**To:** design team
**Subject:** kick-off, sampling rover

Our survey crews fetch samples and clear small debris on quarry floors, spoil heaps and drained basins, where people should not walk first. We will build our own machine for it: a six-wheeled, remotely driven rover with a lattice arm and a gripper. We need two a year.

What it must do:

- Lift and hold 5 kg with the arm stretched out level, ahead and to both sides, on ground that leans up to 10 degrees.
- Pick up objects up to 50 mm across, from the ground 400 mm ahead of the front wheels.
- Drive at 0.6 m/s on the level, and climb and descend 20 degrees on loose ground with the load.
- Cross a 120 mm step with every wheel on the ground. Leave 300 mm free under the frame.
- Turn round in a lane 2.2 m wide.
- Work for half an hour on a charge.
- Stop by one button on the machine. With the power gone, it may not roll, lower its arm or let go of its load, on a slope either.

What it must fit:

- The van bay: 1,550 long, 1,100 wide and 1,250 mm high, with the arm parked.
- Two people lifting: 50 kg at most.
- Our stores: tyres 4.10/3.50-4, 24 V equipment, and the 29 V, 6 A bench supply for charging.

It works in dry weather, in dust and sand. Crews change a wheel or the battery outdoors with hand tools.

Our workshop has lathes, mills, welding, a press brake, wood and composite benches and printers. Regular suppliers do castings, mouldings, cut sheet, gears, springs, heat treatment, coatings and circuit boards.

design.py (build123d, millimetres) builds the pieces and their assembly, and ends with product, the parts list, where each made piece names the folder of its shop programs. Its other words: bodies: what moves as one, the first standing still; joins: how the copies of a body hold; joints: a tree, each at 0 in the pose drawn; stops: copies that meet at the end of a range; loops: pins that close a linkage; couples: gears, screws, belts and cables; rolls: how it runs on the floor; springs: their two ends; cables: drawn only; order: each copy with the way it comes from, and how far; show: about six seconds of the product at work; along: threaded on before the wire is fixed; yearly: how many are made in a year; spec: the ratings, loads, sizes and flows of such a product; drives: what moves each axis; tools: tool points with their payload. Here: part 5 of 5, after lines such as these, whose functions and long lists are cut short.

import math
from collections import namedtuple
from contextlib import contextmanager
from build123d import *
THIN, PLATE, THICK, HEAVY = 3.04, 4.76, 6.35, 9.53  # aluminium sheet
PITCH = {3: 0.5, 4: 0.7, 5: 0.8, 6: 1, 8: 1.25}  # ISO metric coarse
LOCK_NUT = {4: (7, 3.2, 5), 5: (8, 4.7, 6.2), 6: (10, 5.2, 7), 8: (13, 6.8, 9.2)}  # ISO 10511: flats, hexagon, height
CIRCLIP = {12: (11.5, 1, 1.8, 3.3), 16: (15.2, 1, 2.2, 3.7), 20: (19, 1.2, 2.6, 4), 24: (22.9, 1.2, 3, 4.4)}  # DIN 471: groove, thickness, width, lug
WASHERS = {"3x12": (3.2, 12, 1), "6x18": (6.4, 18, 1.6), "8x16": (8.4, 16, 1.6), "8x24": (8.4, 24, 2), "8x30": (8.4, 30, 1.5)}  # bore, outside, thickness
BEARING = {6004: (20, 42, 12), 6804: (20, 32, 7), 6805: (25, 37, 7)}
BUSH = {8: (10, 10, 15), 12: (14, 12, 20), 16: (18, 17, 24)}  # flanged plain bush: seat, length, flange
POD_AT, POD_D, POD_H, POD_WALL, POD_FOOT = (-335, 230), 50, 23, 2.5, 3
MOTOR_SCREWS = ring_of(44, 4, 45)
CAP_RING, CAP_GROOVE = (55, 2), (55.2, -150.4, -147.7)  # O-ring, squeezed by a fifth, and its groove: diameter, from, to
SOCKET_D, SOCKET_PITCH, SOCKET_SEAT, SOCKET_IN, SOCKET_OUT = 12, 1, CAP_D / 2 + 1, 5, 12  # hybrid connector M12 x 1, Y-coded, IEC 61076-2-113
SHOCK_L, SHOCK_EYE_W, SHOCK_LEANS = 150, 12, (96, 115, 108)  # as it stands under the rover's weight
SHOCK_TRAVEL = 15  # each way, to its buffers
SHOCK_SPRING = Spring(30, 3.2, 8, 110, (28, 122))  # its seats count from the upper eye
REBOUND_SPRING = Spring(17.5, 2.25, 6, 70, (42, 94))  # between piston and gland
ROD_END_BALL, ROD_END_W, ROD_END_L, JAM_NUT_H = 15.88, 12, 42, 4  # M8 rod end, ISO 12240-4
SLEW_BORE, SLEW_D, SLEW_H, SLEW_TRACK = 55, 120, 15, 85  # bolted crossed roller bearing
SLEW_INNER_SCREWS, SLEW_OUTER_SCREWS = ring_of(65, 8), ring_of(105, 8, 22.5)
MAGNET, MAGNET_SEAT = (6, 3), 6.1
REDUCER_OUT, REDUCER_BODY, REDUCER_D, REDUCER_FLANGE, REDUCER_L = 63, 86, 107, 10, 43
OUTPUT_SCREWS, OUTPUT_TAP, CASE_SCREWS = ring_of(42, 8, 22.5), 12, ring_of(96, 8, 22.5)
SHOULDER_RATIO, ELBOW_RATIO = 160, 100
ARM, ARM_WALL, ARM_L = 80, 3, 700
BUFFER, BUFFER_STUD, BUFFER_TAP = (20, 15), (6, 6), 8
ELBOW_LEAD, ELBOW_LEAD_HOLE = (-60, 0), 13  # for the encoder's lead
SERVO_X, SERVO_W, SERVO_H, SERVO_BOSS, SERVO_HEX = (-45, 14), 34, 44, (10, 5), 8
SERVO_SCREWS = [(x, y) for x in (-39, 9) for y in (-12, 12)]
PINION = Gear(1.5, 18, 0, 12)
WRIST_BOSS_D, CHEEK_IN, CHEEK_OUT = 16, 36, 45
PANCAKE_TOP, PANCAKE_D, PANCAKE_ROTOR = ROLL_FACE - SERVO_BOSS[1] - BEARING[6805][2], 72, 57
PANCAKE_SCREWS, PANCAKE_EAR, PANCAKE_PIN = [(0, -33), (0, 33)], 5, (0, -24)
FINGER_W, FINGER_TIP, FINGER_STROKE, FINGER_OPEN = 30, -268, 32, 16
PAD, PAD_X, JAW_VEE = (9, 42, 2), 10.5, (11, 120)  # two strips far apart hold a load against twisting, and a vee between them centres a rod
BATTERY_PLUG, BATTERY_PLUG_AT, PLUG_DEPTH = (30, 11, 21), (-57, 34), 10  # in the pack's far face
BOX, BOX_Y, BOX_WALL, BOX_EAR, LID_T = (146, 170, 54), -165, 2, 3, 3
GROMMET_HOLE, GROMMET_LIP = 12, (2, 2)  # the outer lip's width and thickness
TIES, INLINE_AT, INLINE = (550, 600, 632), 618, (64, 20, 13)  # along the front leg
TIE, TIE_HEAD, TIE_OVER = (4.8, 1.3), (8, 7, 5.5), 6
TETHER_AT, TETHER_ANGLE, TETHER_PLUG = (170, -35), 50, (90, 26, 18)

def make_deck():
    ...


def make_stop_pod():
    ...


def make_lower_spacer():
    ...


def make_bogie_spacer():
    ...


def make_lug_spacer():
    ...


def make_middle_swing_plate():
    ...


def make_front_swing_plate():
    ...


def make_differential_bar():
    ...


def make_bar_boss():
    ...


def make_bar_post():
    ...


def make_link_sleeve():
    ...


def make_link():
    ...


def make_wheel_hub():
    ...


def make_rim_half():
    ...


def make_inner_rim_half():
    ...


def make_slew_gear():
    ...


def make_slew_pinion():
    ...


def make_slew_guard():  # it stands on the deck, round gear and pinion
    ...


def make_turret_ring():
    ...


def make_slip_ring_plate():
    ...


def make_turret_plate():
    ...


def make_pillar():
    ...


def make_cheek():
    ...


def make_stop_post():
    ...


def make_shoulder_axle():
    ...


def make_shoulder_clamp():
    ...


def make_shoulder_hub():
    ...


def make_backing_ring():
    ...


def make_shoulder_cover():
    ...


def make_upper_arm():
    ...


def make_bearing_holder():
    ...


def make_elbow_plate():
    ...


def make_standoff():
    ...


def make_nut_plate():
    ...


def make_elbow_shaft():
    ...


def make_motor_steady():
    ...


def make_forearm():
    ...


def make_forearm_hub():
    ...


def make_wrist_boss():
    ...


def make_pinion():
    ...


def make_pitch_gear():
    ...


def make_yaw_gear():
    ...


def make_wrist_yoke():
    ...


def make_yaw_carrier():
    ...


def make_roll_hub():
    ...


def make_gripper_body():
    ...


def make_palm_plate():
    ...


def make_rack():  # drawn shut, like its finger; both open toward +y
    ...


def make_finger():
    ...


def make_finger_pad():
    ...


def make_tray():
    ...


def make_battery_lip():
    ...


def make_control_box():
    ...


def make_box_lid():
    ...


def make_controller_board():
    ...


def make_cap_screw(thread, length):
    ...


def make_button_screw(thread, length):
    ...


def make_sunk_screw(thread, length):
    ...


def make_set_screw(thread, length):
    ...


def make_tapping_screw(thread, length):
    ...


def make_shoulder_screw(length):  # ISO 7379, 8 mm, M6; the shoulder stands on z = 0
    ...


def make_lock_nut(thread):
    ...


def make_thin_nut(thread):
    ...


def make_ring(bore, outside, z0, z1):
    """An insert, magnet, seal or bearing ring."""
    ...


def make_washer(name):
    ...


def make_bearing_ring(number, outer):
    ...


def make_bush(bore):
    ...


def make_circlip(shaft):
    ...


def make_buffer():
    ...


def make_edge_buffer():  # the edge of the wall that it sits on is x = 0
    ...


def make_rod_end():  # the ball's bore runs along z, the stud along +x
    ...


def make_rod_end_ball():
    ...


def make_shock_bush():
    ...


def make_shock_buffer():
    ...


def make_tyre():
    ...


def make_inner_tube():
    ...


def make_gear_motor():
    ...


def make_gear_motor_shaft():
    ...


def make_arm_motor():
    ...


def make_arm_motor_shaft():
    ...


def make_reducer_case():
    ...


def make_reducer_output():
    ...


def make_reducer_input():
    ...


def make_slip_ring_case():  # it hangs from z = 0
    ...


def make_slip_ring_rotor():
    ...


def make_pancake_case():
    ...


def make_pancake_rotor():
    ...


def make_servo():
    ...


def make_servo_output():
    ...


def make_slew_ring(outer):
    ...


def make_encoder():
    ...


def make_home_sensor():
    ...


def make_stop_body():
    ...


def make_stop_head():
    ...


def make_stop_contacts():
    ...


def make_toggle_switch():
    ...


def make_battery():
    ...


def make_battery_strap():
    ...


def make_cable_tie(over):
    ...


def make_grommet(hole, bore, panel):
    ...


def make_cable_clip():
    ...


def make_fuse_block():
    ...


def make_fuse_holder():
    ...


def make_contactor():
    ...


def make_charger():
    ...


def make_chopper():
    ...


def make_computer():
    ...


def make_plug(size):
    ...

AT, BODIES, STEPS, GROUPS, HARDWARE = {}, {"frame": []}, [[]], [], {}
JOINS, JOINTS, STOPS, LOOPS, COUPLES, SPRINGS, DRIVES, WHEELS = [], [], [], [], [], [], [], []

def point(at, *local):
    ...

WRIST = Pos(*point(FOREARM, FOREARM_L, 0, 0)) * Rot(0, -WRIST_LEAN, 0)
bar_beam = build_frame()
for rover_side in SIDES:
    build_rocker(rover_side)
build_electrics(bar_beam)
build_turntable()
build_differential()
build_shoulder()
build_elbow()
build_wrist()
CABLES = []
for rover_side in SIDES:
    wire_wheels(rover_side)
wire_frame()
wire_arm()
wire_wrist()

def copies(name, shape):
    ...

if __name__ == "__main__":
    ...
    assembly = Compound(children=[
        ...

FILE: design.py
        *copies("Shock buffer", make_shock_buffer()),  # Shock buffer
        *copies("Shock bush", make_shock_bush()),  # Shock bush
        *copies("Bogie spacer", make_bogie_spacer()),  # Bogie spacer
        *copies("Lower spacer", make_lower_spacer()),  # Lower spacer
        *copies("Tyre", make_tyre()),  # Tyre
        *copies("Inner tube", make_inner_tube()),  # Inner tube
        *copies("Rim half", make_rim_half()),  # Rim half
        *copies("Inner rim half", make_inner_rim_half()),  # Inner rim half
        *copies("Wheel hub", make_wheel_hub()),  # Wheel hub
        *copies("Middle swing plate", make_middle_swing_plate()),  # Middle swing plate
        *copies("Front swing plate", make_front_swing_plate()),  # Front swing plate
        *copies("Lug spacer", make_lug_spacer()),  # Lug spacer
        *copies("Cable clip", make_cable_clip()),  # Cable clip
        *copies("Inline plug", make_plug(INLINE)),  # Inline plug
        *copies("Cable tie", make_cable_tie(TIE_OVER)),  # Cable tie

        *copies("Plug tie", make_cable_tie(INLINE[2])),  # Plug tie
        *copies("Tray", make_tray()),  # Tray
        *copies("Fuse block", make_fuse_block()),  # Fuse block
        *copies("Fuse holder", make_fuse_holder()),  # Fuse holder
        *copies("Contactor", make_contactor()),  # Contactor
        *copies("Charger", make_charger()),  # Charger
        *copies("Battery lip", make_battery_lip()),  # Battery lip
        *copies("Battery", make_battery()),  # Battery
        *copies("Battery strap", make_battery_strap()),  # Battery strap
        *copies("Battery plug", make_plug(BATTERY_PLUG)),  # Battery plug
        *copies("Control box", make_control_box()),  # Control box
        *copies("Controller board", make_controller_board()),  # Controller board
        *copies("Computer", make_computer()),  # Computer
        *copies("Box lid", make_box_lid()),  # Box lid
        *copies("Lid grommet", make_grommet(GROMMET_HOLE, 8, LID_T)),  # Lid grommet
        *copies("Toggle switch", make_toggle_switch()),  # Toggle switch
        *copies("Tether plug", make_plug(TETHER_PLUG)),  # Tether plug
        *copies("Stop pod", make_stop_pod()),  # Stop pod
        *copies("Stop button body", make_stop_body()),  # Stop button body
        *copies("Stop button head", make_stop_head()),  # Stop button head
        *copies("Stop button nut", make_ring(22, 29, -POD_FOOT - 6, -POD_FOOT)),  # Stop button nut
        *copies("Stop button contacts", make_stop_contacts()),  # Stop button contacts
        *copies("Deck", make_deck()),  # Deck
        *copies("Slew ring outer", make_slew_ring(True)),  # Slew ring outer
        *copies("Slew ring inner", make_slew_ring(False)),  # Slew ring inner
        *copies("Slip ring plate", make_slip_ring_plate()),  # Slip ring plate
        *copies("Slip ring case", make_slip_ring_case()),  # Slip ring case
        *copies("Slip ring rotor", make_slip_ring_rotor()),  # Slip ring rotor
        *copies("Brake chopper", make_chopper()),  # Brake chopper
        *copies("Home sensor", make_home_sensor()),  # Home sensor
        *copies("Slew motor", make_gear_motor()),  # Slew motor
        *copies("Slew motor shaft", make_gear_motor_shaft()),  # Slew motor shaft
        *copies("Slew pinion", make_slew_pinion()),  # Slew pinion
        *copies("Slew gear", make_slew_gear()),  # Slew gear
        *copies("Magnet", make_ring(0, MAGNET[0], 0, MAGNET[1])),  # Magnet
        *copies("Slew guard", make_slew_guard()),  # Slew guard
        *copies("Turret ring", make_turret_ring()),  # Turret ring
        *copies("Turret plate", make_turret_plate()),  # Turret plate
        *copies("Pillar", make_pillar()),  # Pillar
        *copies("Cheek", make_cheek()),  # Cheek
        *copies("Stop post", make_stop_post()),  # Stop post
        *copies("Buffer", make_buffer()),  # Buffer
        *copies("Bar post", make_bar_post()),  # Bar post
        *copies("Differential bar", make_differential_bar()),  # Differential bar
        *copies("Bar boss", make_bar_boss()),  # Bar boss
        *copies("Link sleeve", make_link_sleeve()),  # Link sleeve
        *copies("Link", make_link()),  # Link
        *copies("Rod end", make_rod_end()),  # Rod end
        *copies("Rod end ball", make_rod_end_ball()),  # Rod end ball
        *copies("Upper arm", make_upper_arm()),  # Upper arm
        *copies("Shoulder clamp", make_shoulder_clamp()),  # Shoulder clamp
        *copies("Shoulder reducer case", make_reducer_case()),  # Shoulder reducer case
        *copies("Shoulder reducer output", make_reducer_output()),  # Shoulder reducer output
        *copies("Shoulder reducer input", make_reducer_input()),  # Shoulder reducer input
        *copies("Backing ring", make_backing_ring()),  # Backing ring
        *copies("Shoulder hub", make_shoulder_hub()),  # Shoulder hub
        *copies("Nut plate", make_nut_plate()),  # Nut plate
        *copies("Edge buffer", make_edge_buffer()),  # Edge buffer
        *copies("Bearing holder", make_bearing_holder()),  # Bearing holder
        *copies("Elbow plate", make_elbow_plate()),  # Elbow plate
        *copies("Shoulder axle", make_shoulder_axle()),  # Shoulder axle
        *copies("Encoder magnet", make_ring(0, MAGNET[0], 0, MAGNET[1])),  # Encoder magnet
        *copies("Arm motor", make_arm_motor()),  # Arm motor
        *copies("Arm motor shaft", make_arm_motor_shaft()),  # Arm motor shaft
        *copies("Shoulder cover", make_shoulder_cover()),  # Shoulder cover
        *copies("Encoder", make_encoder()),  # Encoder
        *copies("Forearm", make_forearm()),  # Forearm
        *copies("Forearm hub", make_forearm_hub()),  # Forearm hub
        *copies("Wrist boss", make_wrist_boss()),  # Wrist boss
        *copies("Standoff", make_standoff()),  # Standoff
        *copies("Elbow reducer case", make_reducer_case()),  # Elbow reducer case
        *copies("Elbow reducer output", make_reducer_output()),  # Elbow reducer output
        *copies("Elbow reducer input", make_reducer_input()),  # Elbow reducer input
        *copies("Elbow shaft", make_elbow_shaft()),  # Elbow shaft
        *copies("Motor steady", make_motor_steady()),  # Motor steady
        *copies("Arm grommet", make_grommet(ELBOW_LEAD_HOLE, 9, ARM_WALL)),  # Arm grommet
        *copies("Servo", make_servo()),  # Servo
        *copies("Servo output", make_servo_output()),  # Servo output
        *copies("Pinion", make_pinion()),  # Pinion
        *copies("Wrist yoke", make_wrist_yoke()),  # Wrist yoke
        *copies("Pitch gear", make_pitch_gear()),  # Pitch gear
        *copies("Yaw carrier", make_yaw_carrier()),  # Yaw carrier
        *copies("Yaw gear", make_yaw_gear()),  # Yaw gear
        *copies("Wrist slip ring case", make_pancake_case()),  # Wrist slip ring case
        *copies("Wrist slip ring rotor", make_pancake_rotor()),  # Wrist slip ring rotor
        *copies("Roll hub", make_roll_hub()),  # Roll hub
        *copies("Gripper body", make_gripper_body()),  # Gripper body
        *copies("Palm plate", make_palm_plate()),  # Palm plate
        *copies("Rack", make_rack()),  # Rack
        *copies("Finger", make_finger()),  # Finger
        *copies("Finger pad", make_finger_pad()),  # Finger pad
        *copies("Yaw pin", make_shoulder_screw(12)),  # Yaw pin
        *copies("Pitch pin", make_shoulder_screw(2 * CHEEK_OUT)),  # Pitch pin
        *copies("Bearing 6004 inner", make_bearing_ring(6004, False)),  # Bearing 6004 inner
        *copies("Bearing 6004 outer", make_bearing_ring(6004, True)),  # Bearing 6004 outer
        *copies("Bearing 6804 inner", make_bearing_ring(6804, False)),  # Bearing 6804 inner
        *copies("Bearing 6804 outer", make_bearing_ring(6804, True)),  # Bearing 6804 outer
        *copies("Bearing 6805 inner", make_bearing_ring(6805, False)),  # Bearing 6805 inner
        *copies("Bearing 6805 outer", make_bearing_ring(6805, True)),  # Bearing 6805 outer
        *copies("Bush 8", make_bush(8)),  # Bush 8
        *copies("Bush 12", make_bush(12)),  # Bush 12
        *copies("Bush 16", make_bush(16)),  # Bush 16
        *copies("Button screw M3x6", make_button_screw(3, 6)),  # Button screw M3x6
        *copies("Button screw M3x8", make_button_screw(3, 8)),  # Button screw M3x8
        *copies("Button screw M4x14", make_button_screw(4, 14)),  # Button screw M4x14
        *copies("Button screw M4x20", make_button_screw(4, 20)),  # Button screw M4x20
        *copies("Button screw M8x16", make_button_screw(8, 16)),  # Button screw M8x16
        *copies("Cap screw M3x10", make_cap_screw(3, 10)),  # Cap screw M3x10
        *copies("Cap screw M3x16", make_cap_screw(3, 16)),  # Cap screw M3x16
        *copies("Cap screw M4x8", make_cap_screw(4, 8)),  # Cap screw M4x8
        *copies("Cap screw M4x12", make_cap_screw(4, 12)),  # Cap screw M4x12
        *copies("Cap screw M4x20", make_cap_screw(4, 20)),  # Cap screw M4x20
        *copies("Cap screw M5x10", make_cap_screw(5, 10)),  # Cap screw M5x10
        *copies("Cap screw M5x12", make_cap_screw(5, 12)),  # Cap screw M5x12
        *copies("Cap screw M5x16", make_cap_screw(5, 16)),  # Cap screw M5x16
        *copies("Cap screw M5x20", make_cap_screw(5, 20)),  # Cap screw M5x20
        *copies("Cap screw M5x30", make_cap_screw(5, 30)),  # Cap screw M5x30
        *copies("Cap screw M5x35", make_cap_screw(5, 35)),  # Cap screw M5x35
        *copies("Cap screw M5x45", make_cap_screw(5, 45)),  # Cap screw M5x45
        *copies("Cap screw M6x16", make_cap_screw(6, 16)),  # Cap screw M6x16
        *copies("Cap screw M6x35", make_cap_screw(6, 35)),  # Cap screw M6x35
        *copies("Cap screw M6x40", make_cap_screw(6, 40)),  # Cap screw M6x40
        *copies("Cap screw M6x50", make_cap_screw(6, 50)),  # Cap screw M6x50
        *copies("Cap screw M6x65", make_cap_screw(6, 65)),  # Cap screw M6x65
        *copies("Cap screw M8x20", make_cap_screw(8, 20)),  # Cap screw M8x20
        *copies("Cap screw M8x45", make_cap_screw(8, 45)),  # Cap screw M8x45
        *copies("Cap screw M8x80", make_cap_screw(8, 80)),  # Cap screw M8x80
        *copies("Circlip 12", make_circlip(12)),  # Circlip 12
        *copies("Circlip 16", make_circlip(16)),  # Circlip 16
        *copies("Circlip 20", make_circlip(20)),  # Circlip 20
        *copies("Circlip 24", make_circlip(24)),  # Circlip 24
        *copies("Insert M4", make_ring(4, 5, -8, 0)),  # Insert M4
        *copies("Insert M6", make_ring(6, 7, -10, 0)),  # Insert M6
        *copies("Jam nut", make_thin_nut(8)),  # Jam nut
        *copies("Lock nut M4", make_lock_nut(4)),  # Lock nut M4
        *copies("Lock nut M5", make_lock_nut(5)),  # Lock nut M5
        *copies("Lock nut M6", make_lock_nut(6)),  # Lock nut M6
        *copies("Lock nut M8", make_lock_nut(8)),  # Lock nut M8
        *copies("Set screw M4x8", make_set_screw(4, 8)),  # Set screw M4x8
        *copies("Set screw M6x16", make_set_screw(6, 16)),  # Set screw M6x16
        *copies("Sunk screw M3x8", make_sunk_screw(3, 8)),  # Sunk screw M3x8
        *copies("Sunk screw M3x20", make_sunk_screw(3, 20)),  # Sunk screw M3x20
        *copies("Sunk screw M4x10", make_sunk_screw(4, 10)),  # Sunk screw M4x10
        *copies("Sunk screw M4x16", make_sunk_screw(4, 16)),  # Sunk screw M4x16
        *copies("Sunk screw M5x16", make_sunk_screw(5, 16)),  # Sunk screw M5x16
        *copies("Sunk screw M5x20", make_sunk_screw(5, 20)),  # Sunk screw M5x20
        *copies("Switch nut", make_thin_nut(6)),  # Switch nut
        *copies("Tapping screw 2.2x6.5", make_tapping_screw(2.2, 6.5)),  # Tapping screw 2.2x6.5
        *copies("Tapping screw 2.9x9.5", make_tapping_screw(2.9, 9.5)),  # Tapping screw 2.9x9.5
        *copies("Washer 3x12", make_washer("3x12")),  # Washer 3x12
        *copies("Washer 6x18", make_washer("6x18")),  # Washer 6x18
        *copies("Washer 8x16", make_washer("8x16")),  # Washer 8x16
        *copies("Washer 8x24", make_washer("8x24")),  # Washer 8x24
        *copies("Washer 8x30", make_washer("8x30")),  # Washer 8x30
    ])


# ================================================================ the product
EXTRUDED, ALUMINIUM, SHEET = "aluminium 6063-T6", "aluminium 6061-T6", "aluminium 5052-H32"
MADE = {
    (EXTRUDED, "aluminium"): ["Top rail", "Bottom rail", "Cross member", "Bearer", "Deck bearer", "Post", "Stay", "Front leg", "Rear leg", "Differential bar", "Upper arm", "Forearm"],
    (ALUMINIUM, "aluminium"): [
        "Frame sleeve", "Pivot plate", "Saddle", "Switch panel", "Deck", "Tray", "Battery lip", "Rocker hub", "Front boss", "Rear boss", "Shock lug", "Bogie plate", "Bogie boss",
        "Bogie stop", "Lower spacer", "Bogie spacer", "Lug spacer", "Rear swing plate", "Middle swing plate", "Front swing plate", "Bar boss", "Link", "Drive housing",
        "Slip ring plate", "Turret ring", "Turret plate", "Pillar", "Cheek", "Stop post", "Shoulder hub", "Backing ring", "Bearing holder", "Elbow plate", "Standoff",
        "Nut plate", "Forearm hub", "Wrist boss", "Roll hub", "Palm plate"],
    (ALUMINIUM, "black anodised aluminium"): ["Pivot housing", "Finger"],
    (ALUMINIUM, "white paint"): ["Pitch gear"],
    ("aluminium 7075-T6", "aluminium"): ["Wheel hub", "Link sleeve", "Slew gear", "Shoulder clamp", "Elbow shaft", "Yaw gear"],
    (SHEET, "grey paint"): ["Rim half", "Inner rim half"],
    ("stainless steel 303", "stainless steel"): ["Bogie pin", "Swing pin", "Shoulder axle"],
    ("alloy steel 42CrMo4", "blackened steel"): ["Rocker axle", "Wheel axle", "Bar post"],
    ("steel C45", "blackened steel"): ["Pinion"],
    ("steel C45", "#68686c steel"): ["Slew pinion"],
    ("brass C360", "brass"): ["Rack"],
    ("acetal (POM)", "white plastic"): ["Box lid"],
    ("PA12", "#ecebe0 plastic"): ["Wrist yoke", "Yaw carrier", "Gripper body", "Motor steady"],
    ("PA12", "#2a2a2c plastic"): ["Stop pod", "Motor cap", "Control box", "Slew guard"],
    ("PA12", "#4c4c50 plastic"): ["Shoulder cover"],
    ("rubber", "black rubber"): ["Finger pad"],
    ("FR4", "green"): ["Driver board", "Controller board"],
}


def thread(d, start, end, male=False, pitch=None):
    return {"male": male, "d": d, "pitch": pitch or PITCH[d], "from": list(start), "to": list(end)}


def tapped_holes(d, points, z0, z1):
    return [thread(d, (round(x, 3), round(y, 3), z0), (round(x, 3), round(y, 3), z1)) for x, y in points]


def bought(name, material, finish, grams, **more):
    return {"bought": name, "material": material, "finish": finish, "grams": grams, **more}


WHEEL_MOTOR = "planetary gear motor 52 mm, 24 V, 113:1, 48 rpm, 15 N m, 5 A, 30 N m and 10 A peak, with spring-applied brake and encoder"
SLEW_MOTOR = "planetary gear motor 52 mm, 24 V, 353:1, 12 rpm, 15 N m, 2 A, 30 N m and 4 A peak, with spring-applied brake and encoder"
ARM_MOTOR = "right-angle gear motor 42 mm, 24 V, 15:1, 430 rpm, 1.25 N m, 4 A, 1.8 N m and 6 A peak, with spring-applied brake and encoder"
REDUCERS = {f"{joint} reducer": f"strain wave reducer size 25, {ratio}:1, sealed and greased, with crossed roller bearing, 140 N m, {peak} N m peak"
            for joint, ratio, peak in (("Shoulder", SHOULDER_RATIO, 229), ("Elbow", ELBOW_RATIO, 204))}
REDUCER_PARTS = {"case": ("dark grey paint", 720, {"threads": tapped_holes(5, CASE_SCREWS, REDUCER_L, REDUCER_L - REDUCER_FLANGE)}),
                 "output": ("steel", 350, {"threads": tapped_holes(8, OUTPUT_SCREWS, 0, OUTPUT_TAP)}), "input": ("steel", 80, {})}
SERVO = "serial bus servo 24 V (32 V at most), 4 N m, 12 N m and 2 A peak, 30 rpm, RS-485, with spring-applied brake and multi-turn absolute encoder"
SLIP_RING = "capsule slip ring 45 mm with flange, 24 ways: 6 of 10 A and 18 of 2 A"
WRIST_SLIP_RING = "flat slip ring 72 x 40 x 8, 4 ways of 2 A"
SHOCK = (f"coil-over shock absorber, {SHOCK_L + SHOCK_TRAVEL} mm between eyes, stroke {2 * SHOCK_TRAVEL}, spring {SHOCK_SPRING.rate} N/mm, free length {SHOCK_SPRING.free}, "
         f"with rebound spring {REBOUND_SPRING.rate} N/mm, {REBOUND_SPRING.free} long, and a polyurethane buffer at each end")
SHOCK_PARTS = {"Shock body": ("aluminium", "black anodised aluminium", 60), "Shock rod": ("steel", "steel", 40), "Shock bush": ("steel", "steel", 4.6),
               "Shock spring": ("spring steel", "dark grey paint", 48), "Rebound spring": ("spring steel", "steel", 21), "Shock buffer": ("TPU", "black rubber", 0.6)}
STOP_SWITCH = "emergency stop button for a 22 mm hole, 40 mm head, latching, 2 NC, 10 A"
ROD_END = "rod end ISO 12240-4, male M8, bore 8, 10 kN"
SLEW_RING = "bolted crossed roller bearing 55 x 120 x 15, static 29.5 kN"
TYRE = "pneumatic tyre 4.10/3.50-4, tractor tread, with inner tube, 265 x 94, 135 kg"
BOUGHT = {
    **HARDWARE,
    **{f"Lock nut M{d}": {"bought": f"ISO10511 M{d}"} for d in LOCK_NUT},
    **{f"Washer {name}": bought(f"large or penny washer M{name[0]}, {d} x {t}, zinc steel", "zinc steel", "zinc steel", round(0.00617 * (d * d - bore * bore) * t, 1)) for name, (bore, d, t) in WASHERS.items() if d > 2 * bore},
    **{f"Circlip {d}": bought(f"shaft circlip DIN 471 {d} x {t}, groove {root} x {round(t + 0.1, 1)}", "spring steel", "blackened steel", round(0.0034 * d * d, 1), flexible=True) for d, (root, t, *_) in CIRCLIP.items()},
    **{f"Bush {d}": bought(f"flanged plain bush {d} x {seat} x {length}, flange {flange}, plastic", "acetal (POM)", "dark grey plastic", round(0.007 * d * length, 1)) for d, (seat, length, flange) in BUSH.items()},
    **{f"Bearing {number} {ring}": {"bought": f"BEARING {number}"} for number in BEARING for ring in ("outer", "inner")},
    **{f"{name} {part}": bought(sold_as, "steel", finish, grams, **more) for name, sold_as in REDUCERS.items() for part, (finish, grams, more) in REDUCER_PARTS.items()},
    **{name: bought(SHOCK, *part) for name, part in SHOCK_PARTS.items()},
    "Washer 8x16": {"bought": "ISO7089 M8"},
    "Jam nut": {"bought": "ISO4035 M8"},
    "Insert M4": {"bought": "INSERT M4x8"},
    "Insert M6": {"bought": "INSERT M6x10"},
    "Magnet": {"bought": "MAGNET 6x3"},
    "Encoder magnet": bought("encoder magnet 6 x 3, NdFeB N35H, diametrically magnetised", "neodymium", "nickel", 0.64),
    "Toggle switch": bought("miniature toggle switch, on-off, 3 A 30 V DC", "brass", "black plastic", 4, threads=[thread(6, (0, 0, -THIN), (0, 0, 5), True, 0.75)]),
    "Switch nut": {"bought": "ISO4035 M6x0.75"},
    "Grommet": bought("rubber grommet for a 12 mm hole, 12 x 8, 2 mm panel", "rubber", "black rubber", 0.8, flexible=True),
    "Arm grommet": bought("rubber grommet for a 13 mm hole, 13 x 9, 3 mm panel", "rubber", "grey rubber", 0.95, flexible=True),
    "Lid grommet": bought("rubber grommet for a 12 mm hole, 12 x 8, 3 mm panel", "rubber", "black rubber", 0.9, flexible=True),
    "O-ring": {"bought": "ORING {}x{}".format(*CAP_RING)},
    "Cap socket": bought("sealed panel socket M12, Y-coded, 2 poles of 12 A and 4 of 0.5 A, with leads", "brass", "nickel", 12,
                         threads=[thread(SOCKET_D, (0, 0, z0), (0, 0, z1), True, SOCKET_PITCH) for z0, z1 in ((0, -SOCKET_IN), (4, SOCKET_OUT))]),
    "Cap plug": bought("angled plug M12, Y-coded, 2 poles of 12 A and 4 of 0.5 A", "TPU", "black plastic", 14, threads=[thread(SOCKET_D, (0, 0, 4), (0, 0, SOCKET_OUT), pitch=SOCKET_PITCH)]),
    "Buffer": bought("polyurethane buffer 20 x 15, 90 Shore A, with M6 stud", "TPU", "black rubber", 9, threads=[thread(BUFFER_STUD[0], (0, 0, 0), (0, 0, -BUFFER_STUD[1]), True)]),
    "Edge buffer": bought("polyurethane U edge strip for 3 mm sheet, 90 Shore A, 34 long", "TPU", "black rubber", 2.4),
    "Slip ring case": bought(SLIP_RING, "aluminium", "black anodised aluminium", 270),
    "Slip ring rotor": bought(SLIP_RING, "aluminium", "aluminium", 80),
    "Wrist slip ring case": bought(WRIST_SLIP_RING, "PBT", "black plastic", 28, threads=tapped_holes(3, PANCAKE_SCREWS, PANCAKE_TOP, PANCAKE_TOP - 6)),
    "Wrist slip ring rotor": bought(WRIST_SLIP_RING, "PBT", "black plastic", 12),
    "Cable clip": bought("self-adhesive cable clip 20 x 6, nylon", "PA66", "grey plastic", 1),
    "Tether plug": bought("keyed power socket for the bench supply's lead, 2 poles, 50 A", "PC", "#3a78b5 plastic", 45),
    "Pitch pin": bought("shoulder screw 8 x 90, M6, ISO 7379, 12.9", "alloy steel 12.9", "blackened steel", 42, threads=[thread(6, (0, 0, 0), (0, 0, -11), True)]),
    "Yaw pin": bought("shoulder screw 8 x 12, M6, ISO 7379, 12.9", "alloy steel 12.9", "blackened steel", 11.9, threads=[thread(6, (0, 0, 0), (0, 0, -11), True)]),
    "Stop pin": bought("hardened dowel pin 10 m6 x 40, steel, ISO 8734", "hardened steel, 60 HRC", "ground steel", 24.66),
    "Shaft seal": bought("shaft sealing ring G 25 x 32 x 4, NBR", "rubber NBR", "black rubber", 2),
    "Rod end": bought(ROD_END, "zinc steel", "zinc steel", 21.7, threads=[thread(8, (ROD_END_L, 0, 0), (ROD_END_L - 25, 0, 0), True)]),
    "Rod end ball": bought(ROD_END, "bearing steel", "chrome", 10.3),
    "Tyre": bought(TYRE, "rubber", "#1c1c1e rubber", 1000),
    "Inner tube": bought(TYRE, "rubber", "black rubber", 190, flexible=True),
    "Wheel motor": bought(WHEEL_MOTOR, "steel", "steel", 1310, threads=tapped_holes(5, MOTOR_SCREWS, 0, -10)),
    "Wheel motor shaft": bought(WHEEL_MOTOR, "steel", "steel", 40),
    "Slew motor": bought(SLEW_MOTOR, "steel", "dark grey paint", 1350, threads=tapped_holes(5, MOTOR_SCREWS, 0, -10)),
    "Slew motor shaft": bought(SLEW_MOTOR, "steel", "steel", 40),
    "Arm motor": bought(ARM_MOTOR, "steel", "dark grey paint", 930),
    "Arm motor shaft": bought(ARM_MOTOR, "steel", "steel", 20),
    "Servo": bought(SERVO, "aluminium", "black anodised aluminium", 175, threads=tapped_holes(3, SERVO_SCREWS, 0, -6)),
    "Servo output": bought(SERVO, "steel", "steel", 10, threads=tapped_holes(3, [(0, 0)], SERVO_BOSS[1] + PINION.z1 - 0.3, SERVO_BOSS[1] + PINION.z1 - 9.3)),
    "Slew ring outer": bought(SLEW_RING, "bearing steel", "steel", 631),
    "Slew ring inner": bought(SLEW_RING, "bearing steel", "steel", 369, threads=tapped_holes(5, SLEW_INNER_SCREWS, SLEW_H, 0)),
    "Encoder": bought("absolute magnetic encoder 29 mm, 14 bit, 5 V, RS-485, for a 6 mm diametral magnet", "aluminium", "aluminium", 12),
    "Home sensor": bought("Hall proximity switch M8 x 1, 5 to 30 V, NPN", "brass", "nickel", 12, threads=[thread(8, (0, 0, 0), (0, 0, PLATE + SLEW_H - 1), True, 1)]),
    "Stop button body": bought(STOP_SWITCH, "PA6", "black plastic", 14, threads=[thread(22, (0, 0, -13), (0, 0, -0.5), True, 1.5)]),
    "Stop button head": bought(STOP_SWITCH, "PA6", "#d02a1e plastic", 14),
    "Stop button nut": bought(STOP_SWITCH, "PA6", "grey plastic", 4, threads=[thread(22, (0, 0, -POD_FOOT - 6), (0, 0, -POD_FOOT), pitch=1.5)]),
    "Stop button contacts": bought(STOP_SWITCH, "PA6", "grey plastic", 28),
    "Battery": bought("lithium-ion battery pack 7S, 25.2 V, 10 Ah, 100 A, with protection board, thermistor and 100 A fuse", "ABS", "black plastic", 1600),
    "Battery strap": bought("hook-and-loop strap 20 x 400", "nylon webbing", "black fabric", 8, flexible=True),
    "Fuse block": bought("blade fuse block, 12 ways with negative bus, 32 V, 100 A", "PBT", "black plastic", 190),
    "Fuse holder": bought("holder for 2 mini blade fuses, 32 V, with 3 A and 7.5 A fuses", "PA66", "black plastic", 18),
    "Battery plug": bought("keyed battery plug, 2 poles, 120 A, anti-spark", "PA66", "black plastic", 12),
    "Contactor": bought("DC contactor, 100 A, with auxiliary NO contact 5 A, coil 24 V 2 W with suppressor", "PA6", "black plastic", 190),
    "Charger": bought("DC-DC charger for 7S lithium-ion, 20 to 32 V in, 29.4 V 5 A out, with end of charge and reverse blocking, potted", "aluminium", "aluminium", 130),
    "Brake chopper": bought("brake chopper (shunt regulator) for 24 V drives, set to 31 V, 25 A, with 1.5 ohm 100 W resistor, in an aluminium case", "aluminium", "aluminium", 260),
    "Computer": bought("single-board computer with Wi-Fi, 5 V 1.5 A, 65 x 56", "FR4", "green", 29),
    "Cable tie": bought("cable tie 4.8 x 200, nylon, 220 N", "PA66", "black plastic", 1.45, flexible=True),
    "Plug tie": bought("cable tie 4.8 x 200, nylon, 220 N", "PA66", "black plastic", 1.45, flexible=True),
    "Inline plug": bought("keyed inline plug and socket, 5 poles, 20 A", "PA66", "#e8e4d0 plastic", 18),
}

product = {
    "name": "Six-wheeled rocker-bogie rover with lattice arm",
    "yearly": 2,
    "pieces": {**{name: {"folder": name.lower().replace(" ", "_"), "material": material, "finish": finish} for (material, finish), names in MADE.items() for name in names}, **BOUGHT},
    "bodies": BODIES,
    "joins": JOINS,
    "joints": JOINTS,
    "stops": STOPS,
    "loops": LOOPS,
    "couples": COUPLES,
    "springs": SPRINGS,
    "rolls": {"along": [1, 0, 0], "wheels": WHEELS},
    "drives": DRIVES,
    "tools": [{"on": "Gripper body-1", "at": point(WRIST, 0, 0, FINGER_TIP + PAD[1] / 2), "payload_kg": 5}],
    "cables": CABLES,
    "order": [*GROUPS, *STEPS[0]],
    "show": [
        {"move": {"roll": 400, "shoulder": 50, "elbow": -25}, "seconds": 1.5},
        {"move": {"shoulder": 140, "elbow": -60, "wrist pitch": -72, "turntable": -15, "wrist roll": 90, "grip": 65}, "seconds": 2},
        {"move": {"grip": -30}, "seconds": 0.5},
        {"move": {"shoulder": 70, "elbow": -45, "wrist pitch": -100, "turntable": 60, "wrist yaw": 45, "wrist roll": 0}, "seconds": 2},
    ],
    "spec": {"grams": 50000, "volts": 24},
}
